**Background**

A supplier to machine builders needs a seven-axis collaborative robot arm, which its customers build into assembly and test cells. People work beside it and teach it by leading it by hand. The cells are cramped, so the elbow must be able to move aside while the tool stays where it is. The customers' own fitters mount the arm and replace faulty units. We are a machining and assembly shop for precision drives.

**Goals**

- Payload 3 kg at the tool face; reach at least 900 mm from shoulder to tool face.
- Repeatability ±0.05 mm.
- At least 130°/s in the four inner joints and 200°/s in the three outer ones. The tool turns at least 300° each way.
- The arm notices a push of 25 N at the tool.
- A hand leaning on the tool end with 150 N does no damage at any reach.
- Mass at most 25 kg, so that one fitter can lift it.
- 200 arms a year, at a making cost of at most 7,000 euros each.

**Constraints**

- Supply: 48 V DC, 10 A steady, 20 A for one second. All other control fits within the arm's footprint, at most 280 x 230 mm.
- Bench: four M8 bolts on a 180 mm circle, 62° and 128° to each side of the cable exit, and two 6 mm dowels at 90°.
- Tool face to ISO 9409-1-50, with six M6 threads.
- IP54, indoors. No cable outside the arm.
- ISO 10218-1: a stop by two independent channels; hand guiding only while the operator actively enables it, at 250 mm/s or less.
- Tooling for the whole arm may cost 80,000 euros. Two fitters do all assembly.

# The design

**What the arm has to hold**

The worst case is the arm held out level. The payload alone loads the shoulder with 3 x 9.81 x 1.01 m = 30 N m at the reach I choose below. With the arm's own weight I estimate 90 N m at the shoulder, 40 at the elbow and 11 at the wrist, to be confirmed on the first arm. A hand leaning with 150 N on a grip 84 mm behind the tool face adds 150 x 0.926 = 139 N m at the shoulder and 80 at the elbow. The structure and bearings must therefore take about 229 N m, though the drives need not hold it.

**Seven axes, two meeting points**

Roll and pitch axes alternate. Axes 1 to 3 meet in the shoulder, and axes 5 to 7 in the wrist. The elbow can then swing round the line between them while the tool stays still. Stepping each joint sideways would give straighter links, but that motion would lose its simple solution. The lengths are 394, 366 and 250 mm, together 1,010 mm.

Each pitch joint is held from one side. A fork would need a second bearing and a wider arm. Instead, each link curves back to the centre line beyond its joint.

**Three drives for seven joints**

A planetary gear with 3 arcminutes of play would let the tool move 0.9 mm at full reach. I take cup strain wave gears of 100:1, with frameless motors round a hollow shaft. About 70% of the motor's torque reaches the output.

| Axes | Worst steady need | Rated | Gear peak | Brake at output |
|---|---|---|---|---|
| 1, 2 | 90 N m | 105 | 204 | 150 |
| 3, 4 | 40 N m | 56 | 107 | 80 |
| 5 to 7 | 11 N m | 35 | 70 | 40 |

The next size down fails at the shoulder (56 against 90) and at the elbow (35 against 40). The wrist could use a smaller drive still, but a fourth size would bring another set of machined pieces, so the cost aim decides for three.

At full speed the shoulder motor gives 90 x 2.62 / 0.7 = 337 W of its 470 W. The elbow takes 180 W of 250, and the wrist 62 W of 160.

One crossed roller bearing carries each output. Its static tilt limit is C0 times half the roller circle: 20 kN x 39.5 mm = 790 N m, then about 460 and 195 for the smaller sizes. Even the small one keeps a margin of 1.6 over the 120 N m that the elbow sees with a hand on the grip.

**Feeling a push**

Motor current is a free force sensor, but a poor one here. At 90 N m the motor supplies 129 N m before losses. The missing 39 N m varies with grease and temperature, and equals 38 N at the tool, more than the push to be felt.

So each joint has a torque sensor of 7075 aluminium. Its rim sits on the output bearing and carries the next link, so weight and tilt pass the gauges by. Only the gear's torque crosses the thin web: 204,000 / (2π x 20.5² x 1.4) = 55 MPa of shear at peak. A steel cable tube, pressed into the sensor's hub, brings the output angle back to an encoder behind the motor.

**Hollow links and their hidden joints**

Base and links are seven different hollow shapes. Die-casting tools at even 20,000 euros each would cost 140,000, and milling from solid would mean splitting every link. Sand casting in A356 with one core each needs only patterns and core boxes, which cost far less. Nominal link walls are 4 to 4.5 mm, and only seats, seams and openings are machined.

On pitch joints, eight screws hold the link to the sensor. In links 2, 4 and 6 they are reached through a window under a flush snap-in cover. A web across the barrel carries these screws. In links 2 and 4 it sweeps into both walls, with R20 and R16 corners, and leaves an arch for the cables.

On roll joints no screwdriver reaches the inside. Radial screws would hold the link but not preload its face. Two half rings with a 25° wedge do: 3 kN in each screw gives 2π x 3 = 19 kN radially, and about 24 kN axially with greased flanks. On axis 3 the face starts to open at 24 kN x (36² + 26²) / (4 x 36) mm = 329 N m, against less than 229. On axis 1 its friction passes about 24 kN x 36.5 mm x 0.15 = 131 N m, against the gear's peak of 204; what flanks and dowel add must be worked out before release.

The clamps can draw only 0.6 x tan 25° = 0.28 mm before they bottom. At an ordinary ±0.1 mm, the heights of the two collars and of the clamp's grip round them could use up 0.3 mm, and the joint would stay loose. These heights are therefore turned to ±0.05 mm and the diameters to ±0.1 mm, which at worst uses 3 x 0.05 + 2 x 0.05 x tan 25° = 0.20 mm. The clamp's rim has only 0.1 mm of play in the link's groove, so the widths of both are turned to ±0.05 mm too.

An NBR band covers each seam, and its lip wipes the fixed side. On roll joints it also hides the clamp.

**Leads through turning joints**

A capsule slip ring that fits the bore carries 2 A in each way, too little for the arm's supply. On axes 1 to 6 the leads therefore run through tubes with 15, 13 or 10 mm bores and take the twist there and in a loose coil in each link. How long they last is to be tested. Ties and clips hold them at both ends, so no plug feels the motion. Axis 7 turns ±360°, too much for twisting leads that must last, and carries only small currents, so it gets the slip ring.

**A controller in the foot**

The foot extends into a rear hump. The computer, power board and braking resistor sit on an aluminium plate that closes the base from below. It spreads the heat of computer and resistor, so there is no fan to seal; the temperatures inside are still to be calculated. The resistor takes 54² / 2.7 = 1,080 W in a stop.

Two channels of stop and enabling relays cut the drives' supply. Two three-position buttons on the grip enable hand guiding, one for each channel.

**Bought parts, assembly and service**

Motors, gears, bearings, brakes, encoders, computer and switches are bought. The housings, shafts and sensors are turned, which is our trade.

Each drive is built, wired and tested on the bench, so two fitters don't hunt for faults in a finished arm. Drive 1 goes into the base, followed by connector panel, controller and hatch. The arm then grows outward: plug in a drive, screw it into its link, and fit the next link. Covers come last. To replace a drive, the fitter takes off the arm beyond it and undoes eight flange screws.

**Check against the brief**

- Payload 3 kg: met in steady torque by the estimate, 105 against 90 N m. A load whose centre lies 100 mm beyond the tool face adds 3 N m.
- Reach: met, 1,010 mm against 900.
- Repeatability and the 25 N push: to be tested.
- Speed: met, 150°/s or more inside and 225°/s outside, against 130 and 200.
- Tool turn: met, ±360° against ±300°. Software alone limits the travel; there are no hard stops. With a brake released, a hand can turn axes 1, 3 and 5 too far and tear their leads, so these axes need stops, which aren't in the model yet.
- 150 N hand: met by the estimate, if the supplier guarantees the gears' overload limit and the clamp on axis 1 is shown to hold the 139 N m of a sideways push. At full reach the shoulder would see 229 N m against a 204 peak, and the elbow 120 against 107. The arm can't hold that push, so its control must give way. With the brakes on, losses may raise the shoulder's slip torque to 150 / 0.7 = 214 N m and the elbow's to 80 / 0.7 = 114, each above its gear's peak. The gears of axes 1 to 4 are therefore ordered with a guaranteed limit for rare overloads, at least 275 N m at the shoulder and 144 at the elbow. That is a fifth above the loads, as the weights are estimates and a hand may lean nearer the tool face. If the supplier can't give that, the next gear size must go in, which costs mass and room. At these limits the webs of the torque sensors see 75 MPa of shear, about a quarter of what 7075 yields at.
- Mass: met, 22 kg against 25.
- Footprint: met, about 249 x 201 mm against 280 x 230, with the sockets, without cable plugs.
- Supply: to be tested. A full-speed lift of all three pitch joints takes 579 W plus motor losses and electronics, above the steady 480 W, so the control must keep it under a second.
- Bench and tool face: met, with M8 holes at 62° and 128° and 6 mm dowels at 90° on a 180 mm circle, and six M6 threads on 50 mm.
- IP54: to be tested. The grip's inside is not sealed; its leads enter the flange through a seal. The backs of its buttons and keypad must therefore be sealed too.
- No outside cable: met, all leads run inside base, links and nose.
- ISO 10218-1: the two channels and enabling buttons are provided; stop and speed limit to be tested.
- Making cost and tooling: not costed. Castings, moulds and bought parts must be priced against the 7,000 and 80,000 euros. Three drive sizes, sand castings and shared covers serve them.
- Two fitters for 200 arms a year: to be tested on the first batch.

design.py (build123d, millimetres) builds the pieces and their assembly, and ends with product, the parts list, where each made piece names the folder of its shop programs. Its other words: bodies: what moves as one, the first standing still; joins: how the copies of a body hold; joints: a tree, each at 0 in the pose drawn; couples: gears, screws, belts and cables; cables: drawn only; order: each copy with the way it comes from, and how far; show: about six seconds of the product at work; stands: false if it is held, hung or bolted down; mounted: what a wall, door or bench holds; yearly: how many are made in a year; spec: the ratings, loads, sizes and flows of such a product; drives: what moves each axis; tools: tool points with their payload; unit: two parts of one bought reducer or screw; tolerances: datums, sizes and fits that matter, by piece. Part 1 of 4:

FILE: design.py
"""Seven-axis collaborative arm for 3 kg, with a torque sensor in every joint and its controller in the base."""
import math
from bisect import bisect
from functools import cache

from build123d import *


# ---------------------------------------------------------------- axes
SHOULDER_Z, UPPER_ARM, FOREARM, WRIST = 341.5, 394, 366, 250
BASE_TURN = 134  # the way that the hump points
POSE = {1: 90, 2: 40, 3: 0, 4: -80, 5: 0, 6: -86, 7: 0}  # 0 is straight up
TRAVEL = {1: 170, 2: 120, 3: 170, 4: 120, 5: 170, 6: 120, 7: 360}
SPEED = {1: 180, 2: 150, 3: 180, 4: 180, 5: 225, 6: 225, 7: 225}
RATIO, EFFICIENCY = 100, 0.7  # gear ratio, and the share of the motor's torque that gear, seals and bearings pass

# ---------------------------------------------------------------- skin
# A link has its origin where its two axes cross, Y along the pitch axis toward its dome and Z along the roll axis.
SKIN = {1: 108, 2: 108, 3: 108, 4: 104, 5: 88, 6: 82, 7: 82}  # diameter at each seam
SEAM = {1: 171, 2: 15, 3: 228, 4: 15, 5: 208, 6: 4, 7: 184}  # the fixed link's face: above the floor, beside the centre plane, or along the roll axis
SEAM_GAP, BAND_T, RING_PROUD, BAND_W, BASE_BAND_W, RED_RING_W = 1, 2, 0.3, 10, 28, 5
BAND_STRETCH, WIPER_H, WIPER_PRESS = 0.015, 1.6, 0.4  # the band's lip: its room, and how far the other face bends it
WIPER_ROOT, WIPER_IN, SKIRT, LAND_W, RED_RING_LID = 2.6, 1.6, (1.2, 0.6), 4.2, 1  # the lip's flange, the skirt's wall and gap, and the face that the lip runs on
BEAD_H, BEAD_W, BEAD_FLANK = 0.3, 0.7, 0.2  # a band that sits on a split clamp alone seals against the shoulder behind it with a bead
NECK = {  # z, inner y, outer y, half width, fullness
    1: [(-20, 4, 120, 46, 2.4), (10, 2, 116, 48, 2.5), (35, 0, 96, 46, 2.4), (55, -4, 76, 43, 2.2), (70, -9, 62, 42, 2.2), (83, -18, 55, 44, 2.1), (96, -33, 53, 48, 2), (111, -48, 54, 52, 2), (134, -54, 54, 54, 2)],
    2: [(-20, 38, 130, 46, 2.4), (10, 36, 124, 49, 2.6), (35, 35, 108, 50, 2.6), (55, 33, 91, 49, 2.5), (66, 24, 81, 48, 2.4), (77, 5, 73, 48, 2.3), (90, -20, 67, 49, 2.2), (108, -42, 61, 52, 2), (138, -53, 56, 54, 2), (175, -54, 54, 54, 2)],
    3: [(-18, 4, 120, 44, 2.4), (10, 2, 116, 46, 2.5), (33, 0, 96, 43, 2.4), (52, -4, 76, 39, 2.2), (66, -9, 61, 38, 2.2), (78, -19, 55, 41, 2.1), (90, -35, 53, 47, 2), (104, -49, 54, 52, 2), (126, -54, 54, 54, 2)],
    4: [(-18, 38, 138, 44, 2.4), (10, 36, 132, 47, 2.6), (33, 35, 112, 46, 2.6), (53, 33, 90, 44, 2.4), (65, 24, 80, 43, 2.3), (77, 5, 72, 42, 2.2), (90, -18, 64, 43, 2.1), (107, -36, 56, 44, 2), (138, -44, 47, 44, 2), (170, -44, 44, 44, 2)],
    5: [(-15, 14, 128, 34, 2.4), (8, 12, 124, 37, 2.5), (28, 11, 102, 36, 2.4), (44, 8, 79, 35, 2.2), (58, 2, 60, 35, 2.2), (70, -9, 50, 37, 2.1), (83, -25, 44, 39, 2), (98, -38, 44, 42, 2), (120, -44, 44, 44, 2)],
    6: [(-15, 25, 96, 34, 2.4), (8, 24, 92, 36, 2.4), (28, 23, 80, 36, 2.4), (43, 21, 66, 36, 2.3), (52, 12, 58, 36, 2.3), (60, -5, 53, 37, 2.2), (69, -24, 49, 38, 2.1), (82, -37, 45, 40, 2), (104, -41, 42, 41, 2), (130, -41, 41, 41, 2)],
}
NECK_BLEND, FAN, CLIMB, SECTION_POINTS = 18, 36, 17, 28  # the loft's sections round the barrel and up the neck, and the points in half of one
DOME = {1: (97, 0, 0, 16), 2: (99, 1, 4, 12), 3: (97, 0, 0, 16), 4: (106, 5, 10, 10), 5: (104, 0, 0, 14), 6: (79, 0, 3, 9)}  # y and z of its top, slant, blend into the barrel
ROLL_CROWN, PITCH_CROWN = (40, 63, 3.2), (26, 68, 2.4)  # depth, radius, flatness
CROWN = {1: ROLL_CROWN, 2: PITCH_CROWN, 3: ROLL_CROWN, 4: PITCH_CROWN, 5: (24, 46, 3), 6: (28, 48, 2.5)}
COVER_D = {2: 92, 4: 92, 6: 70}  # a flush cover in the dome, over the screws that hold a pitch link
WALL = {1: 4.5, 2: 4.5, 3: 4.5, 4: 4.5, 5: 4, 6: 4}
STOCK, ALLOWANCE = 2, 3.5  # machining stock, and the same with its draft
COVER_WALL, COVER_EDGE, COVER_GAP, COVER_SEAT, LIP_PLAY, PRY_NOTCH = 2.5, 1.5, 0.2, 5, 0.25, (6, 0.8)
DRAFT = 1  # of the moulded pieces, in degrees
HOOKS, HOOK_W, HOOK_T, HOOK_GRIP, HOOK_TIP, HOOK_RAMP, BARB, CATCH_H = 4, 14, (2, 1.4), 11, 3, 20, 0.8, 5  # thickness at the root and at the barb
CORD, CORD_GROOVE_W, CORD_GROOVE_H = 1.5, 2, 1.2  # rubber O-rings, squeezed 20%
SPONGE, SPONGE_GROOVE_W, SPONGE_GROOVE_H, COVER_FLOAT = 2, 3, 1.1, 0.25  # a sponge ring, squeezed 32%, lifts its cover this far against the hooks
GASKET_T, GASKET_STEP, GASKET_W, GASKET_PLAY = 2, 1.4, 3, 0.2  # foam gaskets in the base, squeezed 30%

# ---------------------------------------------------------------- fits and fasteners
# Socket screws are class 12.9, countersunk screws 10.9, button screws A2. All go in with medium thread locker, which also seals through holes.
# The flange faces round a gear's grease are closed with anaerobic sealant.
FIT, GLUE, LEAD_IN, EDGE = 0.03, 0.06, 0.5, 0.3  # off the shaft's diameter; chamfers
THREAD = {  # pitch, clearance hole, head diameter, key, length of thread in a blind hole
    2: (0.4, 2.4, 3.8, 1.5, 5), 2.5: (0.45, 2.9, 4.5, 2, 6), 3: (0.5, 3.4, 5.5, 2.5, 7), 4: (0.7, 4.5, 7, 3, 8), 5: (0.8, 5.5, 8.5, 4, 10), 6: (1, 6.6, 10, 5, 10)}
SUNK_HEAD, SUNK = 2.24, 0.3  # ISO 10642 head in diameters; how far it lies under the surface
DOWEL_D, DOWEL_L, DOWEL_ZONE = 3, 8, 0.025  # m6 in H7 holes, reamed from the pilot that they clock, to this position
BOLTS, BOLT_START, SENSOR_DOWEL_AT = 8, 22.5, 11.25  # the bolt circles of a joint
GEAR_BOLTS, HUB_PINS, HUB_PIN_L, HUB_SLOT = 16, 2, 10, 0.6  # in the circular spline and in the flexspline's boss; the radial room of each pin in the sensor's hub

# ---------------------------------------------------------------- drives
# A drive has its origin on the face that bears on its link, Z toward the output and X away from its motor's leads.
DRIVE_SIZES = {  # large, medium, small
    "name": ("Large", "Medium", "Small"),
    "gear_mean": (140, 64, 51), "peak": (204, 107, 70),  # N m that the gear bears on average and in starts and stops
    "overload": (275, 144, 70),  # N m that its supplier must guarantee for rare overloads: a hand that leans on the tool end, or a slipping brake
    "motor_torque": (1.5, 0.8, 0.5), "watts": (470, 250, 160), "brake_torque": (1.5, 0.8, 0.4),
    "flange_d": (99, 88, 73), "flange_pc": (92, 81, 67), "bolt": (4, 4, 3), "flange_screw": (40, 35, 30), "ring_screw": (18, 16, 12),
    "housing_d": (84, 72, 60), "front": (5, 5, 4), "plate_bolt": (3, 3, 2.5), "plate_rim": (4, 4, 3), "plate_screw": (12, 12, 10),
    "stator_d": (72, 60, 50), "stator_bore": (51, 36, 30), "stack": (20, 14, 12), "end_turn": (3, 4, 4),
    "bearing": (6805, 6804, 6803), "journal": (25, 20, 17), "bearing_d": (37, 32, 26), "bearing_w": (7, 7, 5), "race_d": (28.8, 23.8, 19.9),
    "seal_d": (32, 26, 23), "seal_w": (4, 4, 3), "shoulder": (28, 23, 19.5), "tube_d": (17, 15, 12),
    "tube_bearing": (6704, 6703, 6702), "code_hub": (20, 17, 15), "tube_bearing_d": (27, 23, 21), "tube_seal_d": (23, 21, 18), "code_d": (28, 25, 23),
    "gear_size": (25, 20, 17), "gear_d": (85, 70, 60), "gear_pc": (75, 62, 54), "gear_bolt": (4, 3, 3), "gear_screw": (16, 14, 12),
    "gear_l": (34, 29, 26.5), "spline_w": (10, 7.5, 6.5), "cup_d": (62.5, 50, 42.5), "boss_h": (7, 6, 6),  # the full-length cup
    "roller_d": (79, 66, 56), "ring_bore": (66, 54, 45), "ring_h": (12, 10.5, 8), "static_kn": (20, 14, 7),  # it bears 790, 460 and 195 N m of tilt
    "hub_d": (41, 35, 28), "hub_pc": (32, 27, 21), "hub_bolt": (5, 4, 3), "pin_d": (4, 3, 2.5),
    "sensor_d": (83, 72, 60), "rim_pc": (71, 60, 49.5), "rim_bore": (59, 48, 38), "web_t": (1.4, 1, 1),  # 56 MPa of shear in the web at peak torque
    "brake_d": (58, 50, 42), "brake_w": (14, 14, 13), "brake_pc": (51, 43, 36), "brake_screw": (20, 20, 18),
    "board_d": (70, 70, 58), "board_hole": (16, 16, 12), "post_pc": (44, 44, 36),
    "stator_g": (295, 175, 115), "rotor_g": (195, 65, 40), "spline_g": (190, 110, 75), "flexspline_g": (100, 60, 40), "generator_g": (130, 70, 40),
    "outer_ring_g": (245, 200, 100), "inner_ring_g": (205, 145, 100), "brake_g": (200, 150, 100), "bridge_g": (1.2, 0.7, 0.4),
}
LEAD_ROOM, AIR_GAP, SPIGOT, SPRING_ROOM, PLATE_LIP, LEAD_NOTCH = 2, 0.4, 2, 1.5, 1.5, 6
TUBE_WALL, CUP_WALL, PRESS, BEARING_PRESS, TUBE_SEAL_W, TUBE_BEARING_W, TUBE_BALL_D = 1, 0.6, 0.03, 0.01, 3, 4, 1.6
RIM_T, HUB_T, WEB_FILLET, HUB_SCREW, RACE_SCREW, RIM_SCREW, PILOT_H = 8, 6, 1, 12, 10, 12, 3  # the torque sensor
CAP_WALL, CAP_DEPTH, CAP_FLOOR, CAP_SLOT, CAP_SLOT_R, HEAD_SEAT = 2.5, 8, 6, 11, 4.5, 1  # the encoder cap
BOARD_T, BOARD_GAP, BOARD_BOLT, BOARD_SCREW, BOARD_NOTCH, BRIDGE_BACK, HEAT_PAD = 1.6, 3, 2.5, 10, (11, 4.5), 6.5, (24, 7, 2.5)
POSTS, POST_START, BOARD_TURN, PLATE_BOLTS, PLATE_START = 3, 60, 30, 4, 45
SET_SCREW, SET_SCREWS_AT, TUBE_FLAT = (2, 2.5), (0, 90), (0.25, 8)  # the output's code ring: size and length, angles, depth and length of their flats
KEEPERS, KEEPER_START, KEEPER_NOTCH = 2, 90, 8  # screws that hold the rear plate while the cap is off
SLIP_RING, SLIP_ROTOR = (8.6, 20), (4, 7)  # diameter and length, on axis 7
SEAT_RING, SHOULDER_T, ROLL_RING, MOUTH_PLAY = 14, 6, 11, 1.5  # in the links
WEB_ARCH = {2: (41, 46, 20), 4: (50, 40, 16)}  # toward the neck these webs sweep into both walls, round the cables' way: its edge, half width and corner radius
CABLE_ARCH = (16, 5)  # for the cables, the ring under link 2's cover is arched: radius, metal left
RECESS = {2: 2.5, 4: 7, 6: 11}  # how deep a pitch drive sits in its link

# ---------------------------------------------------------------- wedge clamps
# Under the band of each roll axis, two half rings of tempered steel draw the link's collar down on the sensor's rim with about 24 kN.
# Their flanks are greased, and their screws are tightened in turn to 3 kN: M4 with 2.4 N m, M3 with 1.8 N m. They can draw 0.28 before they bottom,
# so the collars of link and sensor and the clamps' grip round them are turned to +-0.05 in height and +-0.1 in diameter.
# The link's groove and the clamps' rim in it are turned to +-0.05 in width.
JOINT_AT, COLLAR_T, WEDGE_T, WEDGE_ANGLE, GROOVE_DEPTH = 5, 2.8, 2, 25, 2  # the joint's face beyond the seam, and the two collars
CLAMP_PLAY, CLAMP_FILLET, CLAMP_END, CLAMP_SLIT = 0.6, 0.5, (0.4, 0.1), 2  # radial play, the groove's corners, axial play at each end, and between the halves
CLAMP_SCREW, CLAMP_POCKET = {1: (4, 20), 3: (4, 20), 5: (4, 20), 7: (3, 20)}, {4: 7.5, 3: 6.5}  # size and length; the room for a head


class Drive:
    """One size of drive, with the levels along its axis."""

    def __init__(self, column):
        self.__dict__.update({key: row[column] for key, row in DRIVE_SIZES.items()})
        self.rated = round(self.motor_torque * RATIO * EFFICIENCY)
        self.bearing_z = self.front - self.seal_w - 0.5
        self.wall_z = self.bearing_z - self.bearing_w
        self.stack_z = self.wall_z - 0.5 - self.end_turn
        self.plate_z = self.stack_z - self.stack - self.end_turn - LEAD_ROOM
        self.rear_z = self.plate_z - SPIGOT
        self.brake_z = self.plate_z - self.bearing_w - SPRING_ROOM - PLATE_LIP
        self.encoder_z = self.brake_z - self.brake_w
        self.shaft_z = self.encoder_z - 3.5
        self.head_z = self.encoder_z - CAP_DEPTH - HEAD_SEAT
        self.cap_z = self.encoder_z - CAP_DEPTH - CAP_FLOOR
        self.set_z = self.encoder_z - CAP_DEPTH
        self.board_z = self.cap_z - BOARD_GAP
        self.groove_z = self.wall_z - 2
        self.rim_z = self.rear_z - self.plate_rim
        self.spline_z = self.front + self.spline_w
        self.gear_thread = self.gear_screw - self.spline_w + 1.5
        self.ring_z = self.spline_z + self.gear_bolt + 0.5 + SPIGOT
        self.flange_z = self.ring_z + self.ring_h
        self.cup_z = self.front + self.gear_l
        self.output_z = self.cup_z + RIM_T
        self.plate_pc = (self.housing_d + self.stator_d) / 2
        self.boss_d = self.brake_d + 2
        self.head_d = self.code_d + 9
        self.pilot_d = self.rim_bore + 4
        self.shaft_bore = self.tube_d + 1
        self.generator_bore = self.journal - 1.5
        self.flats = self.journal - 1.5
        self.encoder_bore = self.journal - 2
        self.tube_l = self.cup_z + HUB_T - 1 - self.cap_z


LARGE, MEDIUM, SMALL = (Drive(column) for column in range(3))
DRIVE = {1: LARGE, 2: LARGE, 3: MEDIUM, 4: MEDIUM, 5: SMALL, 6: SMALL, 7: SMALL}
# Plugs of the small drive board: radius, angle. The tall ones stand near its notch, where the links leave most room. The large board spreads them
PLUGS = {"power in": (22.5, 222), "power out": (22.5, 185), "bus in": (16.3, 303), "bus out": (18.3, 357),
         "motor": (22, 90), "brake": (23.5, 122), "encoder": (24, 250.5), "sensor": (23.5, 55)}
POWER_PLUG_H, SIGNAL_PLUG_H, POWER_PITCH, MOTOR_PITCH = 10, 5, 5, 3.5

# ---------------------------------------------------------------- cables
TRUNK_WIRE, TRUNK_LEAD, MOTOR_WIRE, SIGNAL_WIRE, THIN_WIRE, ETHERNET_WIRE, BEND = 2, 2.8, 1.8, 1.6, 1.2, 3, 3.05  # diameters; bend radius in diameters
POWER_ARCH, BUS_ARCH, SIGNAL_ARCH = 22.6, 15, 12  # heights over a board: a mated power plug is 16.5 high
TRUNK = [("red", TRUNK_WIRE, "power", POWER_PITCH / 2), ("black", TRUNK_WIRE, "power", -POWER_PITCH / 2), ("violet", TRUNK_LEAD, "bus", 0)]  # colour, size, plug, pin
# The leads are gripped on both sides of axes 1 to 6, so that no plug or solder joint feels a joint turn: tied to a guide where they enter the cable tube,
# and again before the next board, by the guide's tongue on a pitch drive and by a clip on a post on a roll drive. The sensor's lead has a clip on the sensor's hub.
BUNDLE_D, BUNDLE = 5.2, {"red": 160, "black": 240, "violet": 0, "grey": 94}  # the four leads, packed, and the angle at which each lies
GUIDE_BORE, GUIDE_FLANGE, GUIDE_ARM, GUIDE_H, GUIDE_SCREW, STEM_D, TONGUE = 8, 1.5, (3.6, 2.5), 6.5, 12, 7, (7, 2.4)
TONGUE_LANES, TONGUE_OUT = {"red": 0.4, "black": 2.4, "violet": -2}, 2.6  # across the tongue; its root beyond the guide's screw
TIE_W, TIE_T, TIE_HEAD, TIE_Z = 2.5, 1, (3.5, 4.5, 3.5), 2.7
CLIP_T, CLIP_D, CLIP_W, CLIP_REACH, CLIP_POST, CLIP_SCREW = 0.5, 5, 5, 5.5, 22, 6  # the clip on a roll drive
CLIP_LANES, SENSOR_CLIP = {"red": 134, "black": 226, "violet": 0}, 1  # angles in that clip; which hub screw holds the sensor's
BUSH_LIP, BUSH_L, BUSH_GRIP, BUSH_WALL = 1, 6, 0.4, 0.8  # rubber bushes: flange, length in a bore, oversize, wall in a cable tube
COIL_R = {1: 27, 2: 26, 3: 27, 4: 27, 5: 21, 6: 21, 7: 15}  # the loose coil that the leads make in each link
COIL_AT = {1: 22, 2: 15, 3: 22, 4: 18, 5: 22, 6: 15, 7: 15}  # beyond the sensor
COIL_PITCH, ROLL_TURNS, PITCH_TURNS = 3, 1, 1.75
NECK_WAY = {1: [(30, 70)], 2: [(73, 41), (62, 60)], 3: [(30, 66)], 4: [(64, 54)], 5: [(38, 56)], 6: [(43.5, 44)]}  # y, z

# ---------------------------------------------------------------- base: X points to the hump
COLUMN = [(54, 173), (54.5, 150), (56, 128), (60.5, 98), (68, 64), (76.5, 37)]  # radius, z
FLARE = [(71, 62), (74.5, 50), (78.8, 37), (86, 22), (94, 12), (99, 4), (101, -2)]  # the foot, from the hump's top down to the casting's stock
FOOT_T, SKIRT_Z, SKIRT_RISE = 8, 39, (-48, 14, 56)  # the foot's upper edge rises between two x to this z, and on to the hump's top
HUMP_H, HUMP_L, HUMP_W, HUMP_R = 62, (143, 127), (77, 65), (24, 17)  # length, half width and corner: at the floor, on top
HUMP_EDGE, HUMP_SWEEP = 10, 65  # the radius of its upper edge, and the one in which the foot sweeps into its sides
ROOM = [(70, -2), (69.5, 30), (63, 62), (55.5, 97), (51, 126), (49.5, 150), (49.5, 176)]
HUMP_ROOM_L, HUMP_ROOM_W, HUMP_ROOF = (122, 115), 54, 5
FOOT_BOLT_PC, FOOT_BOLT_AT, FOOT_BOLT_HOLE, FOOT_POCKET_D = 180, (62, 128), 9, 16  # M8, at these angles to each side of the hump
FOOT_DOWEL_D, FOOT_DOWEL_DEPTH = 6, 6
FRONT_APEX, FRONT_ANGLE, FRONT_GAP, FRONT_TOP_GAP, FRONT_LIFT = -28, 40, 1.2, 3, 0.5
FRONT_T, FRONT_PLAY, FRONT_LEDGE, FRONT_SCREW_R, FRONT_SCREW_AT, FRONT_BOSS = 2.5, 0.8, (93, 91), 86, 13, (5.8, 2.4, 8.5)  # the boss, its hole and that hole's depth
CARRIER_R, CARRIER_W, CARRIER_L, CARRIER_T, CARRIER_Z, CARRIER_CORNER = 81, 64.5, 133, 3, 5, 12
CARRIER_GASKET = (73.5, 57.5, 125, 13)  # radius, half width, length and corner of its step
CARRIER_SCREWS = [(x, side * y) for x, y in ((-63.5, 42.5), (5, 76.5), (122, 57)) for side in (1, -1)]
PANEL_T, PANEL_GAP, PANEL_R, PANEL_SWELL = 2, 0.7, 5, 4  # the last: how far the foot may swell over a recess's corner
HATCH_X, HATCH_Z, HATCH, HATCH_WINDOW, HATCH_SCREWS = 93, 30, (40, 46), (19, 34), [(-15, 0), (15, 0)]
REAR_Z, REAR_PANEL, REAR_WINDOW = 32, (106, 48), (86, 36)
REAR_SCREWS = [(x, y) for x in (-49.5, 49.5) for y in (-16, 16)]
SOCKET_D, SOCKET_L, SOCKET_PITCH, SOCKET_Y = 12, 14, 21, -7  # M12 x 1 panel sockets
SWITCH_D, SWITCH_L, SWITCH_Y = 8, 14, 9.5  # M8 x 0.75 panel button
FUSE_L, SELECTOR_L, THIN_NUT = 26, 22, (14, 2)  # M12 x 1 fuse holder and key switch, and their nuts
STACK_X, STACK_HOLES, LOW_POST, HIGH_POST, EARTH_SCREW = 38, (92, 64), 6, 8, (112, 0)
POWER_BOARD, COMPUTER, SPREADER, COMPUTER_PAD = (124, 96), (100, 72), (76, 56, 5), 1.2
POWER_PLUGS = {"supply": (56, -36, -90), "stop": (57, 33, 90), "selector": (52, 7, 90), "drives": (-14, 42, 0), "resistor": (-30, 42, 0),
               "thermal switch": (-42, 43, 0), "computer": (-10, -43, 0), "trunk": (-28, -43, 0)}
COMPUTER_PLUGS = {"Ethernet": (30, -32, 0), "IO": (30, 32, 0), "button": (46, 0, 90), "power board": (-10, -32, 0)}  # side entry
RESISTOR_X, RESISTOR, RESISTOR_HOLES, RESISTOR_LUG = -44, (14.2, 49, 14.8), [(-10.7, -19.85), (10.7, 19.85)], 2.5  # HS50 case
THERMAL_SWITCH, EARTH_TAB = (8, 16, 4), (6.3, 0.8, 15, 2.4)  # on the resistor's back; the blade's width, thickness, reach and height
WASHER = (3.2, 7, 0.5)  # ISO 7089 M3

# ---------------------------------------------------------------- tool flange and nose: origin on the tool face
FLANGE_D, FLANGE_BORE, FLANGE_PC, FLANGE_BOLTS, FLANGE_PIN = 63, 31.5, 50, 6, 6  # ISO 9409-1-50, with six M6 threads
FLANGE_PROUD, FLANGE_BORE_DEPTH, FLANGE_PIN_DEPTH = 7, 18, 8
FLANGE_BODY_D, FLANGE_STEP, FLANGE_FLOOR, NOSE_PLAY = 76, 13, 20.5, 0.3
BAND_STOP_D, BAND_STOP_T, NOSE_RUN_OUT = 80, 1.5, 5  # the flange's shoulder for the band's bead, and how far the nose's bore tapers from it
NOSE_D, NOSE_EDGE, NOSE_SEAM, NOSE_WIRE_Z, NOSE_SCREWS = 83, 3, -17, -36, (40, 90, 140)
NOSE_WALL, NOSE_GAP, CORE_DRAFT, CAP_LIP = 3, 0.5, 0.6, (1.5, 2.5, 0.15)  # the gap behind it; the lip's wall, height and play
TOOL_BOARD_D, TOOL_BOARD_PC, TOOL_SOCKET_D, TOOL_SOCKET_L = 41, 36.5, 8, 12
WIRE_HOLE, WIRE_PITCH, SEAL_SQUEEZE, GRIP_LEADS = 10, 1.8, 0.1, {-2: THIN_WIRE, -1: THIN_WIRE, 0: SIGNAL_WIRE, 1: THIN_WIRE, 2: THIN_WIRE}
TOOL_PLUGS = {"trunk": (-13.5, 0, 90), "grip": (0, -3, 0), "socket": (5, 8, 0)}
GRIP_Z, GRIP_ROOT, GRIP_IN, GRIP_OUT, GRIP_POST = (NOSE_SEAM, -120), 24, 62, (89, 90.5), -46
GRIP_W, GRIP_R = ((29, 18), (25, 24)), (15, 10)  # half width at its root and outside, corner radius: in front, behind
GRIP_ARCH, GRIP_EDGE, FINGER_R, GRIP_MIDDLE = 2, 3.5, 12, -76
GRIP_END, GRIP_SLANT, KEYPAD_T, KEYPAD_SHARE = -109, 29, 1.5, 0.96  # the keypad follows the grip's end
BUTTON_Y, BUTTON_Z, BUTTON, BUTTON_TIP = -74, -84, (24, 9), 25.5
BUTTON_CAP, BUTTON_L, BUTTON_CLIP, BUTTON_REACH = 3.5, 14, 0.7, 6.4  # the last: from its tip to its clips


# ================================================================ helpers
def polar(radius, angle, z=0):
    return Vector(radius * math.cos(math.radians(angle)), radius * math.sin(math.radians(angle)), z)


def broken(points):
    """An outline of (radius, z), in which a third figure chamfers that corner."""
    out = []
    for k, (r, z, *size) in enumerate(points):
        for other in (points[k - 1], points[(k + 1) % len(points)]) if size else ():
            share = size[0] / math.dist(other[:2], (r, z))
            out.append((r + (other[0] - r) * share, z + (other[1] - z) * share))
        out += [] if size else [(r, z)]
    return out


def profile(points):
    """A half section, to revolve about Z."""
    return Face(Wire.make_polygon([(r, 0, z) for r, z in broken(points)]))


def curved_profile(curve, corners):
    """A half section of one fair curve and straight lines."""
    curve, corners = ([(r, 0, z) for r, z in part] for part in (curve, [curve[-1], *corners, curve[0]]))
    return Face(Wire([Edge.make_spline(curve), *(Edge.make_line(a, b) for a, b in zip(corners, corners[1:]))]))


def ring(bore, outside, z0, z1, edge=0.0, mouth=0.0):
    """The half section of a ring, with chamfers on its outer edges and on its bore."""
    edge, mouth = ([size] if size else [] for size in (edge, mouth))
    return profile([(bore / 2, z0, *mouth), (outside / 2, z0, *edge), (outside / 2, z1, *edge), (bore / 2, z1, *mouth)])


def spun(section):
    return Solid.revolve(section, 360, Axis.Z)


def drill_depth(size, length=0):
    return (length or THREAD[size][4]) + 2.5 * THREAD[size][0]


def counterbore_d(size):
    return THREAD[size][2] + 0.5


def drilled(diameter, depth):
    """A blind hole down from z = 0, with the drill's point."""
    return spun(profile([(0, 1), (diameter / 2, 1), (diameter / 2, -depth), (0, -depth - 0.3 * diameter)]))


def tapped(size, length=0):
    """A blind tapped hole down from z = 0."""
    core, length, depth = (size - THREAD[size][0]) / 2, length or THREAD[size][4], drill_depth(size, length)
    return spun(profile([(0, 0.2), (size / 2, 0.2), (size / 2, -length), (core, -length), (core, -depth), (0, -depth - 0.6 * core)]))


def through(diameter, depth):
    return spun(ring(0, diameter, -depth, 0.5))


def countersunk(size, depth):
    """The hole of an ISO 10642 screw, down from z = 0."""
    head, hole = SUNK_HEAD * size / 2 + SUNK, THREAD[size][1] / 2
    return spun(profile([(0, 0.3), (head + 0.3, 0.3), (hole, hole - head), (hole, -depth), (0, -depth)]))


INWARD = Rot(0, 90, 0)  # turns a hole or screw that points down to point at the axis
FLIPPED = Rot(180, 0, 0)


def circle_of(diameter, z, count=BOLTS, start=BOLT_START, turn=Location()):
    return [Rot(0, 0, start + 360 * k / count) * Pos(diameter / 2, 0, z) * turn for k in range(count)]


# ================================================================ where the links and drives lie
def barrel_d(n):
    return SKIN[n + n % 2]


def face_y(n):
    return -SEAM[n + 1] if n % 2 else SEAM[n] + SEAM_GAP


def length(n):
    return {1: SHOULDER_Z, 3: UPPER_ARM, 5: FOREARM, 7: WRIST}[n] - SEAM[n] - JOINT_AT if n % 2 else SEAM[n + 1]


def band_w(n):
    return BASE_BAND_W if n == 1 else BAND_W


def recess(n):
    """How deep drive n sits under the face of the link that holds it."""
    return RECESS.get(n) or DRIVE[n].output_z - JOINT_AT


def recess_d(n):
    return SKIN[n] - 2 * LAND_W


def seat_plane(n):
    """Drive n in the link that holds it."""
    if n % 2:
        return Plane(origin=(0, 0, SEAM[n] - recess(n)), x_dir=(1, 0, 0) if n == 1 else (0, -1, 0), z_dir=(0, 0, 1))
    return Plane(origin=(0, recess(n) - SEAM[n], 0), x_dir=(0, 0, 1), z_dir=(0, -1, 0))


def output_plane(n):
    """Drive n in the link that it turns."""
    if n == 7:
        return Plane(origin=(0, 0, -length(n) - DRIVE[n].output_z))
    if n % 2:
        return Plane(origin=(0, 0, length(n) + DRIVE[n].output_z), x_dir=(0, 1, 0), z_dir=(0, 0, -1))
    return Plane(origin=(0, SEAM[n] - recess(n), 0), x_dir=(0, 0, 1), z_dir=(0, 1, 0))


def dome_plane(n):
    y, z, slant, _ = DOME[n]
    return Plane(origin=(0, y, z), x_dir=(1, 0, 0), z_dir=(0, math.cos(math.radians(slant)), math.sin(math.radians(slant))))


def sag(n, r):
    """How far the dome of link n has fallen at radius r. Further out it levels off into the back of the neck."""
    depth, radius, flatness = CROWN[n]
    return depth * math.tanh((r / radius) ** flatness)


def cover_h(n):
    return sag(n, COVER_D[n] / 2) + COVER_EDGE


def cover_plane(n):
    """The seat of the cover."""
    return dome_plane(n).offset(-cover_h(n) - COVER_FLOAT)


def window_d(n):
    return COVER_D[n] - 2 * COVER_SEAT


def link_frames():
    frames, at = {0: Rot(0, 0, BASE_TURN)}, Rot(0, 0, BASE_TURN - 180)
    for n, rise in zip(POSE, (SHOULDER_Z, 0, UPPER_ARM, 0, FOREARM, 0, WRIST)):
        at = at * Pos(0, 0, rise) * (Rot(0, 0, POSE[n]) if n % 2 else Rot(0, POSE[n], 0))
        frames[n] = at if n == 7 else at * (Rot(0, 180, 0) if n % 2 else Rot(0, 0, 180))
    return frames


LINK = link_frames()
FIXED = {n: LINK[n - 1] * seat_plane(n).location for n in POSE}
OUTPUT = {n: LINK[n] * output_plane(n).location for n in POSE}


# ================================================================ the links' sculpted form
def fair(rows):
    """A curve through rows by their first figure, which never overshoots them and runs on level beyond them."""
    rates = [[(v - u) / (b[0] - a[0]) for u, v in zip(a, b)] for a, b in zip(rows, rows[1:])]
    level = [0] * len(rows[0])
    slopes = [level, *([2 * p * q / (p + q) if p * q > 0 else 0 for p, q in zip(a, b)] for a, b in zip(rates, rates[1:])), level]
    stations = [row[0] for row in rows]

    @cache
    def at(s):
        k = min(max(bisect(stations, s) - 1, 0), len(rows) - 2)
        h = stations[k + 1] - stations[k]
        t = min(max((s - stations[k]) / h, 0), 1)
        return [(1 + 2 * t) * (1 - t) ** 2 * a + t * (1 - t) ** 2 * h * p + t * t * (3 - 2 * t) * b + t * t * (t - 1) * h * q
                for a, b, p, q in zip(rows[k], rows[k + 1], slopes[k], slopes[k + 1])][1:]
    return at


def blended(a, b, size):
    """The distance to two bodies that flow into each other over size."""
    return min(a, b) - max(size - abs(a - b), 0) ** 3 / (6 * size * size)


def feeler(n, wall):
    """Gives the point where a ray from inside link n meets its skin, or its room if there is a wall: a barrel whose dome flows into the neck."""
    neck, radius, (top_y, top_z, _, dome_blend), (_, out_y, out_z) = fair(NECK[n]), barrel_d(n) / 2, DOME[n], dome_plane(n).z_dir

    def level(x, y, z):
        y0, y1, half, full = neck(z)
        return (abs(x / half) ** full + abs((2 * y - y0 - y1) / (y1 - y0)) ** full) ** (1 / full) - 1

    def outside(x, y, z):
        here = level(x, y, z)
        to_neck = here * 0.1 / math.hypot(level(x + 0.1, y, z) - here, level(x, y + 0.1, z) - here, level(x, y, z + 0.1) - here)
        to_skin = blended(math.hypot(x, z) - radius, to_neck + min(z, 0) ** 2 / 22, NECK_BLEND)
        r = math.hypot(x, (z - top_z) * out_y - (y - top_y) * out_z)
        over_dome = (y - top_y) * out_y + (z - top_z) * out_z + sag(n, r) - max(z - radius, 0) ** 2 / 120
        return blended(-to_skin, -over_dome / math.hypot(1, 10 * (sag(n, r + 0.1) - sag(n, r))), dome_blend) < wall

    def reach(start, way):
        start, way, near = tuple(start), tuple(Vector(way).normalized()), 0
        while not outside(*(s + w * (near + 4) for s, w in zip(start, way))):
            near += 4
        for step in (4 / 2 ** k for k in range(1, 12)):
            near += step * (not outside(*(s + w * (near + step) for s, w in zip(start, way))))
        return Vector(start) + Vector(way) * near
    return reach


@cache
def link_form(n, wall=0):
    """The skin of link n, or its room: one loft through sections that fan round the barrel and then climb the neck. Its ends have stock."""
    reach, neck, past = feeler(n, wall), fair(NECK[n]), ALLOWANCE + bool(wall)

    def half_section(start, way):
        back, front = reach(start, way), reach(start, -way)
        mid = (back + front) / 2
        side = reach(mid, (1, 0, 0)) - mid
        angles = (k * math.pi / SECTION_POINTS for k in range(1, SECTION_POINTS))
        points = [back, *(reach(mid, (back - mid) * math.cos(a) + side * math.sin(a)) for a in angles), front]
        square = [(points[1].X * 8 - points[2].X) / 6, (points[-3].X - points[-2].X * 8) / 6]
        return Edge.make_spline(points, [(x, 0, 0) for x in square], parameters=list(range(len(points))), scale=False)

    pivot = Vector(0, face_y(n) - past, barrel_d(n) / 2 + (14 if n % 2 else 9))
    fan = [Vector(0, math.sin(a), -math.cos(a)) for a in (math.radians(90 * k / FAN) for k in range(FAN))]
    low = pivot.Z + 1.5
    climb = [low + (length(n) + past - low) * t * (0.45 + 0.55 * t) for t in (k / (CLIMB - 1) for k in range(CLIMB))]
    sections = [half_section(pivot + way * 40, way) for way in fan] + [half_section((0, sum(neck(z)[:2]) / 2, z), Vector(0, 1, 0)) for z in climb]
    half = Shell.make_loft([Wire([edge]) for edge in sections]).face()
    ends = [Face(Wire([edge, edge.mirror(Plane.YZ)])) for edge in (sections[0], sections[-1])]
    return Solid(Shell([half, half.mirror(Plane.YZ), *ends]))


# ================================================================ the two sides of a joint, about the drive's axis
def seat_metal(n):
    """The ring that is cast in for the seat of drive n."""
    r, top = SKIN[n] / 2 + (2 if n == 1 else -1.5), recess(n) + 8
    return spun(profile([(0, top), (r, top), (r, -SEAT_RING - 7), (r - 7, -SEAT_RING), (0, -SEAT_RING)]))


def under_lid(n):
    """How far the casting's face stays behind the seam where a red ring covers it."""
    return (RED_RING_LID + 0.1) * (n in (1, 7))


def seat_cut(n):
    """The face, recess and pilot bore for drive n, and the red ring's step."""
    d, top, far, face = DRIVE[n], recess(n), SKIN[n] / 2 + 1, recess(n) - under_lid(n)
    step = [(far, top - RED_RING_W), (SKIN[n] / 2 - BAND_T, top - RED_RING_W), (SKIN[n] / 2 - BAND_T, face)] if n in (1, 7) else [(far, face)]
    return spun(profile([(0, top + 9), (far, top + 9), *step, (recess_d(n) / 2, face, EDGE), (recess_d(n) / 2, 0),
                         (d.housing_d / 2, 0, LEAD_IN), (d.housing_d / 2, -SEAT_RING - 1), (0, -SEAT_RING - 1)]))


def seat_holes(n):
    d = DRIVE[n]
    return [*(at * tapped(d.bolt) for at in circle_of(d.flange_pc, 0)), Pos(d.flange_pc / 2, 0, 0) * drilled(DOWEL_D, DOWEL_L - 2)]


def output_metal(n):
    """The ring that is cast in for the torque sensor of drive n: an end wall on a roll axis, a web on a pitch axis."""
    r, top = SKIN[n] / 2 - 1.5, DRIVE[n].output_z
    if n % 2:
        back = top + ROLL_RING
        end = recess(n) + band_w(n)
        wall = [(r, end + 7), (r - 7, end), (r - 7, back + 4), (r - 11, back)] if end > back else [(r, back + 7), (r - 7, back)]  # thicker under a wide band
        return spun(profile([(0, top - 8), (r, top - 8), *wall, (0, back)]))
    front, back, rim = top - STOCK, top + SHOULDER_T + 1.5, SKIN[n] if n in WEB_ARCH else r
    with BuildPart() as web:
        revolve(profile([(0, front), (r - 5, front), (r - 2, front - 2.5), (rim, front - 2.5), (rim, back + 2.5), (r - 2, back + 2.5), (r - 5, back), (0, back)]), Axis.Z)
        if n in WEB_ARCH:
            edge, half, corner = WEB_ARCH[n]
            with BuildSketch():
                with Locations((edge + rim / 2, 0)):
                    RectangleRounded(rim, 2 * half, corner)
            extrude(amount=2 * back, mode=Mode.SUBTRACT)
    return web.part


def spot_d(d):
    return d.rim_pc + THREAD[d.bolt][2] + 2


def mouth_d(d):
    """The room that a pitch link leaves round its drive's output bearing."""
    return d.flange_d + MOUTH_PLAY


def collar(d):
    """The half section of a roll link's collar, from its groove to its face, by height over that face."""
    outside, root = d.sensor_d / 2, d.sensor_d / 2 - GROOVE_DEPTH
    return [(root, BAND_W - JOINT_AT), (root, COLLAR_T), (outside, COLLAR_T), (outside, 0)]


def output_cut(n):
    """The face, the band's step and the pilot for the torque sensor of drive n: with a collar on a roll axis, a mouth on a pitch axis."""
    d, step, far, band_end = DRIVE[n], SKIN[n] / 2 - BAND_T, SKIN[n] / 2 + 6, recess(n) + band_w(n)
    face, pilot = d.output_z if n % 2 else recess(n) + WIPER_ROOT, (d.pilot_d / 2, d.output_z, LEAD_IN)
    outside = [(0, face - 9), (far, face - 9), (far, band_end), *[(step, band_end)] * (n % 2 == 0 or band_w(n) > BAND_W)]
    if n % 2:
        back = d.output_z + ROLL_RING + 1
        return spun(profile([*outside, *[(step, recess(n) + BAND_W)] * (band_w(n) > BAND_W), *((r, face + z) for r, z in collar(d)), pilot, (d.pilot_d / 2, back), (0, back)]))
    back = d.output_z + SHOULDER_T
    return spun(profile([*outside, (step, face), (mouth_d(d) / 2, face), (mouth_d(d) / 2, d.output_z), pilot,
                         (d.pilot_d / 2, back), (spot_d(d) / 2, back), (spot_d(d) / 2, back + 3), (0, back + 3)]))


def output_holes(n):
    d = DRIVE[n]
    dowel = Pos(polar(d.rim_pc / 2, SENSOR_DOWEL_AT, d.output_z)) * FLIPPED * (drilled(DOWEL_D, DOWEL_L - 2) if n % 2 else through(DOWEL_D, SHOULDER_T + 1))
    return [dowel] if n % 2 else [dowel, *(at * through(THREAD[d.bolt][1], SHOULDER_T + 1) for at in circle_of(d.rim_pc, d.output_z + SHOULDER_T))]


def cover_metal(n):
    """The ring that is cast in under the cover's seat."""
    r, top, bottom = barrel_d(n) / 2 + 3, cover_h(n) + 5, -HOOK_GRIP - 1
    with BuildPart() as metal:
        revolve(profile([(0, top), (r, top), (r, bottom + 6), (r - 6, bottom), (0, bottom)]), Axis.Z)
        if n == 2:
            with BuildSketch(Plane.XZ):
                with Locations((0, -sum(CABLE_ARCH))):
                    Circle(CABLE_ARCH[0])
            extrude(amount=r + 1, mode=Mode.SUBTRACT)
    return metal.part


def window_cut(n):
    """The cover's recess, the groove for its sponge ring, the window, and the ledge that the hooks catch under."""
    r, recess_r, top, groove = window_d(n) / 2, COVER_D[n] / 2, cover_h(n) + 5, COVER_D[n] / 2 - SPONGE_GROOVE_W
    return spun(profile([(0, top), (recess_r, top), (recess_r, -SPONGE_GROOVE_H), (groove, -SPONGE_GROOVE_H), (groove, 0), (r, 0, LEAD_IN),
                         (r, -HOOK_GRIP), (r + 1.5, -HOOK_GRIP), (r + 1.5, -HOOK_GRIP - CATCH_H), (0, -HOOK_GRIP - CATCH_H)]))


@cache
def link_room(n):
    with BuildPart() as room:
        add(link_form(n, WALL[n]))
        add(output_plane(n) * output_metal(n), mode=Mode.SUBTRACT)
        add(seat_plane(n + 1) * seat_metal(n + 1), mode=Mode.SUBTRACT)
        if n in COVER_D:
            add(cover_plane(n) * cover_metal(n), mode=Mode.SUBTRACT)
    return room.part


@cache
def link(n):
    """A hollow casting that is fast on the sensor of drive n and holds drive n + 1."""
    with BuildPart() as casting:
        add(link_form(n))
        if n in COVER_D:
            add(cover_plane(n) * window_cut(n), mode=Mode.SUBTRACT)
        add(link_room(n), mode=Mode.SUBTRACT)
        with Locations(output_plane(n)):
            add(output_cut(n), mode=Mode.SUBTRACT)
            add(output_holes(n), mode=Mode.SUBTRACT)
        with Locations(seat_plane(n + 1)):
            add(seat_cut(n + 1), mode=Mode.SUBTRACT)
            add(seat_holes(n + 1), mode=Mode.SUBTRACT)
    return casting.part


def make_link_1(): return link(1)
def make_link_2(): return link(2)
def make_link_3(): return link(3)
def make_link_4(): return link(4)
def make_link_5(): return link(5)
def make_link_6(): return link(6)


# ================================================================ covers, bands and rings
def crown(n, under):
    """The half section of the dome, so far under its skin, over the cover's land."""
    radii = [(COVER_D[n] / 2 + 5) * k / 12 for k in range(13)]
    slopes = [math.atan(10 * (sag(n, r + 0.05) - sag(n, abs(r - 0.05)))) for r in radii]
    curve = [(r - under * math.sin(a), cover_h(n) - sag(n, r) - under * math.cos(a)) for r, a in zip(radii, slopes)]
    return curved_profile(curve, [(0, curve[-1][1])])


def cover_cord_d(n):
    return COVER_D[n] - SPONGE_GROOVE_W - SPONGE


def hook_outline(n):
    """A tapered arm under a pad that stops on the seat. Its barb has a long lead-in and a steep back."""
    lip, crest, ledge, slope = window_d(n) / 2 - LIP_PLAY, window_d(n) / 2 + BARB, -HOOK_GRIP - COVER_FLOAT, math.tan(math.radians(HOOK_RAMP))
    lean, tip, pad = HOOK_GRIP * math.tan(math.radians(DRAFT)), ledge - HOOK_TIP - 0.8, COVER_D[n] / 2 - 1.5
    return [(lip - HOOK_T[0] - lean, cover_h(n) - sag(n, lip - HOOK_T[0]) - 1), (pad, 0.5), (pad, 0), (lip, 0), (lip, ledge + LIP_PLAY * slope), (crest, ledge - BARB * slope),
            (crest, ledge - 0.8), (lip - lean, tip), (lip - HOOK_T[1] + lean, tip), (lip - HOOK_T[0], 0)]


def hook_width(n):
    """The wedge that gives the sides of a hook their draft."""
    with BuildPart() as wedge:
        with BuildSketch(Plane.YZ):
            Trapezoid(HOOK_W, 50, 90 - DRAFT, rotation=180)
        extrude(amount=COVER_D[n])
    return wedge.part


@cache
def cover(n):
    """Lies flush in the dome. A sponge ring seals it and lifts it against its hooks, which hold until a blade is twisted in the notch."""
    with BuildPart() as hook:
        revolve(profile(hook_outline(n)).rotate(Axis.Z, -30), Axis.Z, 60)
        add(hook_width(n), mode=Mode.INTERSECT)
    with BuildPart() as shell:
        revolve(crown(n, 0), Axis.Z)
        revolve(crown(n, COVER_WALL), Axis.Z, mode=Mode.SUBTRACT)
        revolve(ring(0, COVER_D[n] - 2 * COVER_GAP, 0, 2 * cover_h(n)), Axis.Z, mode=Mode.INTERSECT)
        with PolarLocations(0, HOOKS):
            add(hook.part)
        with PolarLocations(COVER_D[n] / 2, 1, 180 / HOOKS):
            Box(2 * PRY_NOTCH[1], PRY_NOTCH[0], cover_h(n), mode=Mode.SUBTRACT)
    return shell.part


def make_arm_cover(): return cover(2)
def make_wrist_cover(): return cover(6)


@cache
def band(diameter, width, beaded=False):
    """Is stretched into a step of the link that turns; a thin greased lip wipes the face of the other, behind a skirt.
    The lip runs 2.2 to 3 inside the cast skin, on a land that is machined with the drive's pilot."""
    bore, outside = (diameter / 2 - BAND_T) * (1 - BAND_STRETCH), diameter / 2  # as moulded: stretched, it stands 0.7 proud
    skirt = [(outside, SKIRT[1]), (outside - SKIRT[0], SKIRT[1]), (outside - SKIRT[0], WIPER_H)]
    lip = [(bore - 0.7, WIPER_H, 0.3), (bore - 0.2, 0.3 - WIPER_PRESS), (bore - 1.05, -WIPER_PRESS), (bore - WIPER_IN, WIPER_H), (bore - WIPER_IN, WIPER_ROOT), (bore, WIPER_ROOT)]
    bead = [(bore + BEAD_FLANK, width + BEAD_H), (bore + BEAD_W - BEAD_FLANK, width + BEAD_H), (bore + BEAD_W, width)] if beaded else []
    with BuildPart() as rubber:
        revolve(profile([(bore, width), *bead, (outside, width), *skirt, *lip]), Axis.Z)
        fillet(rubber.edges().filter_by(GeomType.CIRCLE).group_by(SortBy.RADIUS)[-1], 0.5)
    return rubber.part


def make_base_band(): return band(SKIN[1], BASE_BAND_W)
def make_upper_arm_band(): return band(SKIN[2], BAND_W, beaded=True)
def make_elbow_band(): return band(SKIN[4], BAND_W)
def make_forearm_band(): return band(SKIN[5], BAND_W, beaded=True)
def make_wrist_band(): return band(SKIN[6], BAND_W, beaded=True)


def wear_ring_outline(n):
    bore, outside = (SKIN[n] + GLUE) / 2 - BAND_T, SKIN[n] / 2 + RING_PROUD
    lid = [(bore, RED_RING_W - RED_RING_LID), (recess_d(n) / 2, RED_RING_W - RED_RING_LID), (recess_d(n) / 2, RED_RING_W, EDGE)]
    return [(outside, RED_RING_W, EDGE), (outside, 0, EDGE), (bore, 0, EDGE), *lid]


@cache
def wear_ring(n):
    """The red anodised ring whose lid the band of axis 1 or 7 runs on."""
    with BuildPart() as part:
        revolve(profile(wear_ring_outline(n)), Axis.Z)
    return part.part


def make_base_wear_ring(): return wear_ring(1)
def make_wrist_wear_ring(): return wear_ring(7)


def wedge(depth):
    """The level of the sensor's slanted flank, so deep under its outside, from the joint's face."""
    return -WEDGE_T - depth * math.tan(math.radians(WEDGE_ANGLE))


def clamp_outline(n):
    rim, outside, grip = DRIVE[n].sensor_d / 2, SKIN[n] / 2 - BAND_T, GROOVE_DEPTH - CLAMP_PLAY
    low, high, clear = CLAMP_END[0] - JOINT_AT, BAND_W - JOINT_AT - CLAMP_END[1], CLAMP_PLAY + CLAMP_FILLET
    step = [(outside, WIPER_ROOT - JOINT_AT, EDGE), (outside - WIPER_IN - 0.4, WIPER_ROOT - JOINT_AT), (outside - WIPER_IN - 0.4, low, EDGE)]  # for the band's lip
    return [(outside, high, EDGE), *step, (rim - grip, low, 0.2), (rim - grip, wedge(grip)), (rim + clear, wedge(-clear)),
            (rim + clear, COLLAR_T), (rim - grip, COLLAR_T), (rim - grip, high, 0.2)]


def clamp_screw(n):
    """Under the head of the screw that goes through one half into the other."""
    return Pos(CLAMP_SCREW[n][1] / 2, (DRIVE[n].sensor_d + SKIN[n]) / 4 - BAND_T / 2 - 0.8) * INWARD

@cache
def clamp(n):
    """One of two like halves. Its slanted lip climbs the sensor's flank as the screws close the slits, and its outside is the band's seat."""
    size, long = CLAMP_SCREW[n]
    with BuildPart() as half:
        revolve(profile(clamp_outline(n)), Axis.Z)
        root = DRIVE[n].sensor_d / 2 + CLAMP_PLAY + CLAMP_FILLET
        fillet(half.edges().filter_by(GeomType.CIRCLE).filter_by(lambda edge: abs(edge.radius - root) < 0.01), CLAMP_FILLET)
        split(bisect_by=Plane.YZ.offset(CLAMP_SLIT / 2))
        with Locations(clamp_screw(n)):
            add(through(THREAD[size][1], long), mode=Mode.SUBTRACT)
        with BuildSketch(Plane.YZ.offset(long / 2)):
            with Locations((clamp_screw(n).position.Y + 10, 0)):
                SlotCenterToCenter(20, CLAMP_POCKET[size])
        extrude(amount=SKIN[n] / 2, mode=Mode.SUBTRACT)
        with Locations(Rot(0, 0, 180) * clamp_screw(n) * Pos(0, 0, -(long + CLAMP_SLIT) / 2)):
            add(tapped(size, long / 2 + 1), mode=Mode.SUBTRACT)
    return half.part


def make_base_clamp(): return clamp(1)
def make_upper_arm_clamp(): return clamp(3)
def make_forearm_clamp(): return clamp(5)
def make_wrist_clamp(): return clamp(7)


# ================================================================ made pieces of a drive
def housing_outside(d):
    return [(d.flange_d / 2, d.ring_z, 0.3), (d.flange_d / 2, 0, 0.3), ((d.housing_d - FIT) / 2, 0), ((d.housing_d - FIT) / 2, d.rear_z, LEAD_IN)]


def housing_inside(d):
    seat = (d.bearing_d - BEARING_PRESS) / 2
    return [(d.stator_d / 2, d.rear_z, LEAD_IN), (d.stator_d / 2, d.stack_z), (d.stator_d / 2 - 1, d.stack_z), (d.stator_d / 2 - 1, d.wall_z),
            (seat, d.wall_z, LEAD_IN), (seat, d.bearing_z), (d.seal_d / 2, d.bearing_z), (d.seal_d / 2, d.front, LEAD_IN),
            (d.gear_d / 2, d.front), (d.gear_d / 2, d.ring_z, LEAD_IN)]


def gear_screws(d, z):
    return circle_of(d.gear_pc, z, GEAR_BOLTS, 0)


def ring_screws(d, z):
    """They hold the output bearing until the flange screws clamp it and the housing to the link."""
    return circle_of(d.flange_pc, z, PLATE_BOLTS, PLATE_START)


def race_screws(d, z):
    """They hold the sensor's rim on the output bearing."""
    return circle_of(d.rim_pc, z, start=0)


def hub_pins(d, z):
    """Between the hub's screws. They stand in the flexspline and drive the sensor by radial slots, so the cable tube alone centres the two."""
    return circle_of(d.hub_pc, z, HUB_PINS, 0)


def keepers(d, z):
    return circle_of(d.plate_pc, z, KEEPERS, KEEPER_START, FLIPPED)


def set_screws(d, radius):
    return [Rot(0, 0, angle) * Pos(radius, 0, d.set_z) * INWARD for angle in SET_SCREWS_AT]


def posts(d, z):
    return circle_of(d.post_pc, z, POSTS, POST_START, FLIPPED)


def housing_groove_d(d):
    return d.housing_d - 2 * CORD_GROOVE_H


@cache
def housing(d):
    """Holds the stator, the front bearing, the seal and the circular spline, and carries the output bearing."""
    with BuildPart() as part:
        revolve(profile(housing_outside(d) + housing_inside(d)), Axis.Z)
        revolve(ring(housing_groove_d(d), d.flange_d, d.groove_z - CORD_GROOVE_W, d.groove_z), Axis.Z, mode=Mode.SUBTRACT)
        with Locations(circle_of(d.flange_pc, d.ring_z)):
            add(through(THREAD[d.bolt][1], d.ring_z + 0.5), mode=Mode.SUBTRACT)
        with Locations((d.flange_pc / 2, 0, d.ring_z)):
            add(through(DOWEL_D, d.ring_z + 0.5), mode=Mode.SUBTRACT)
        with Locations(ring_screws(d, d.ring_z)):
            add(tapped(d.plate_bolt), mode=Mode.SUBTRACT)
        with Locations(gear_screws(d, d.front)):
            add(tapped(d.gear_bolt, d.gear_thread), mode=Mode.SUBTRACT)
        with Locations(circle_of(d.plate_pc, d.rear_z, PLATE_BOLTS, PLATE_START, FLIPPED) + keepers(d, d.rear_z)):
            add(tapped(d.plate_bolt), mode=Mode.SUBTRACT)
    return part.part


def plate_outline(d):
    spigot, rim, boss, floor = (d.stator_d - GLUE) / 2, d.housing_d / 2 - 0.2, (d.boss_d - FIT) / 2, d.brake_z + PLATE_LIP
    return [(spigot, d.plate_z, LEAD_IN), (spigot, d.rear_z), (rim, d.rear_z, 0.3), (rim, d.rim_z, 0.3), (boss, d.rim_z), (boss, d.brake_z, LEAD_IN),
            (d.seal_d / 2, d.brake_z, 0.3), (d.seal_d / 2, floor), ((d.bearing_d + FIT) / 2, floor), ((d.bearing_d + FIT) / 2, d.plate_z, LEAD_IN)]


def notch_r(d):
    """The middle of the notch for the motor's lead."""
    return d.brake_d / 2 + 0.5 + LEAD_NOTCH / 2


@cache
def rear_plate(d):
    """Holds the rear bearing with its wave spring, and carries the brake and the encoder cap."""
    with BuildPart() as part:
        revolve(profile(plate_outline(d)), Axis.Z)
        with Locations(circle_of(d.plate_pc, d.rear_z, PLATE_BOLTS, PLATE_START) + keepers(d, d.rim_z)):
            add(through(THREAD[d.plate_bolt][1], d.plate_rim + 0.5), mode=Mode.SUBTRACT)
        with Locations(circle_of(d.brake_pc, d.plate_z, POSTS, 0)):
            add(through(d.plate_bolt, d.plate_z - d.brake_z + 0.5), mode=Mode.SUBTRACT)
        with BuildSketch(Plane.XY.offset(d.plate_z)):
            with Locations((-notch_r(d) - 10, 0)):
                SlotCenterToCenter(20, LEAD_NOTCH)
        extrude(amount=d.brake_z - d.plate_z, mode=Mode.SUBTRACT)
    return part.part


def cap_outline(d):
    rim, wall, bore, floor = d.housing_d / 2 - 0.2, d.boss_d / 2 + CAP_WALL, d.boss_d / 2, d.head_z + HEAD_SEAT
    seat, lip = (d.tube_bearing_d - BEARING_PRESS) / 2, d.tube_bearing_d / 2 - 1
    return [(rim, d.rim_z, 0.3), (rim, d.rim_z - CAP_WALL, 0.3), (wall, d.rim_z - CAP_WALL), (wall, d.cap_z, LEAD_IN), (seat, d.cap_z, 0.3), (seat, d.cap_z + TUBE_BEARING_W),
            (lip, d.cap_z + TUBE_BEARING_W), (lip, d.head_z, 0.2), ((d.head_d + GLUE) / 2, d.head_z), ((d.head_d + GLUE) / 2, floor, 0.3), (bore, floor), (bore, d.rim_z, LEAD_IN)]


def cap_slots(d):
    """The way out for the leads of motor, brake and read head: the radius and the level of its bottom, in the wall and in the floor."""
    return [(d.brake_d / 2 - 3, d.head_z + HEAD_SEAT), (d.brake_d / 2 + 0.5, d.cap_z)]


def keeper_notch_r(d):
    """The middle of the round end of the notch for a keeper's head."""
    return d.boss_d / 2 + CAP_WALL + KEEPER_NOTCH / 2 + 0.1


@cache
def encoder_cap(d):
    """Holds the read head and the output ring's bearing on one axis, carries the drive board, and leads its heat to the housing."""
    with BuildPart() as part:
        revolve(profile(cap_outline(d)), Axis.Z)
        with Locations(circle_of(d.plate_pc, d.rim_z, PLATE_BOLTS, PLATE_START)):
            add(through(THREAD[d.plate_bolt][1], CAP_WALL + 0.5), mode=Mode.SUBTRACT)
        with Locations(posts(d, d.cap_z)):
            add(through(BOARD_BOLT, CAP_FLOOR + 0.5), mode=Mode.SUBTRACT)
        with BuildSketch(Plane.XY.offset(d.rim_z)):
            with PolarLocations(keeper_notch_r(d) + 10, KEEPERS, KEEPER_START):
                SlotCenterToCenter(20, KEEPER_NOTCH)
        extrude(amount=-CAP_WALL, mode=Mode.SUBTRACT)
        for radius, z in cap_slots(d):
            with BuildSketch(Plane.XY.offset(d.rim_z)):
                with Locations((-radius, 0)):
                    RectangleRounded(d.housing_d / 2, CAP_SLOT, CAP_SLOT_R, align=(Align.MAX, Align.CENTER))
            extrude(amount=z - d.rim_z, mode=Mode.SUBTRACT)
    return part.part


def shaft_outside(d):
    """From the wave generator's seat over the seal, the bearings and the rotor to the brake and the encoder ring."""
    seat, journal, shoulder, collar = (d.generator_bore + PRESS) / 2, (d.journal + BEARING_PRESS) / 2, (d.shoulder - GLUE) / 2, d.shoulder / 2 + 1.5
    rear = d.plate_z - d.bearing_w - 0.5
    return [(seat, d.spline_z, 0.3), (seat, d.front + 1.5), (journal, d.front + 1.5, 0.3), (journal, d.wall_z), (shoulder, d.wall_z), (shoulder, d.stack_z + d.end_turn / 2 + 1),
            (collar, d.stack_z + d.end_turn / 2 + 1), (collar, d.stack_z + 1), (shoulder, d.stack_z + 1, LEAD_IN), (shoulder, d.plate_z, 0.3), (journal, d.plate_z), (journal, rear),
            (journal - 0.1, rear - 0.4), (journal - 0.1, d.encoder_z - 0.5), ((d.encoder_bore - GLUE) / 2, d.encoder_z - 0.5), ((d.encoder_bore - GLUE) / 2, d.shaft_z, 0.3)]


@cache
def motor_shaft(d):
    with BuildPart() as part:
        revolve(profile([*shaft_outside(d), (d.shaft_bore / 2, d.shaft_z), (d.shaft_bore / 2, d.spline_z)]), Axis.Z)
        with Locations([(0, side * (d.flats / 2 + 5), d.brake_z) for side in (1, -1)]):  # two flats drive the brake disc
            Box(d.journal, 10, d.brake_w + 1, align=(Align.CENTER, Align.CENTER, Align.MAX), mode=Mode.SUBTRACT)
    return part.part


def sensor_outline(d):
    outside, root, pilot, race = d.sensor_d / 2, d.sensor_d / 2 - GROOVE_DEPTH, (d.pilot_d - FIT) / 2, d.roller_d / 2
    top, hub_z, seat, mouth = d.output_z, d.cup_z + HUB_T, (d.tube_d - PRESS) / 2, d.tube_d / 2 - TUBE_WALL
    return [(pilot, top + PILOT_H, LEAD_IN), (pilot, top), (outside, top, 0.2), (outside, top + wedge(0)), (root, top + wedge(GROOVE_DEPTH)), (root, top - JOINT_AT),
            (outside, top - JOINT_AT), (outside, d.cup_z - SPIGOT, 0.3), (race, d.cup_z - SPIGOT, 0.3), (race, d.cup_z), (seat, d.cup_z, 0.3), (seat, hub_z - 1),
            (mouth, hub_z - 1), (mouth, hub_z, LEAD_IN), (d.rim_bore / 2, hub_z), (d.rim_bore / 2, top + PILOT_H, 0.3)]


def race_screw_z(d):
    return d.output_z - d.plate_bolt - 0.5
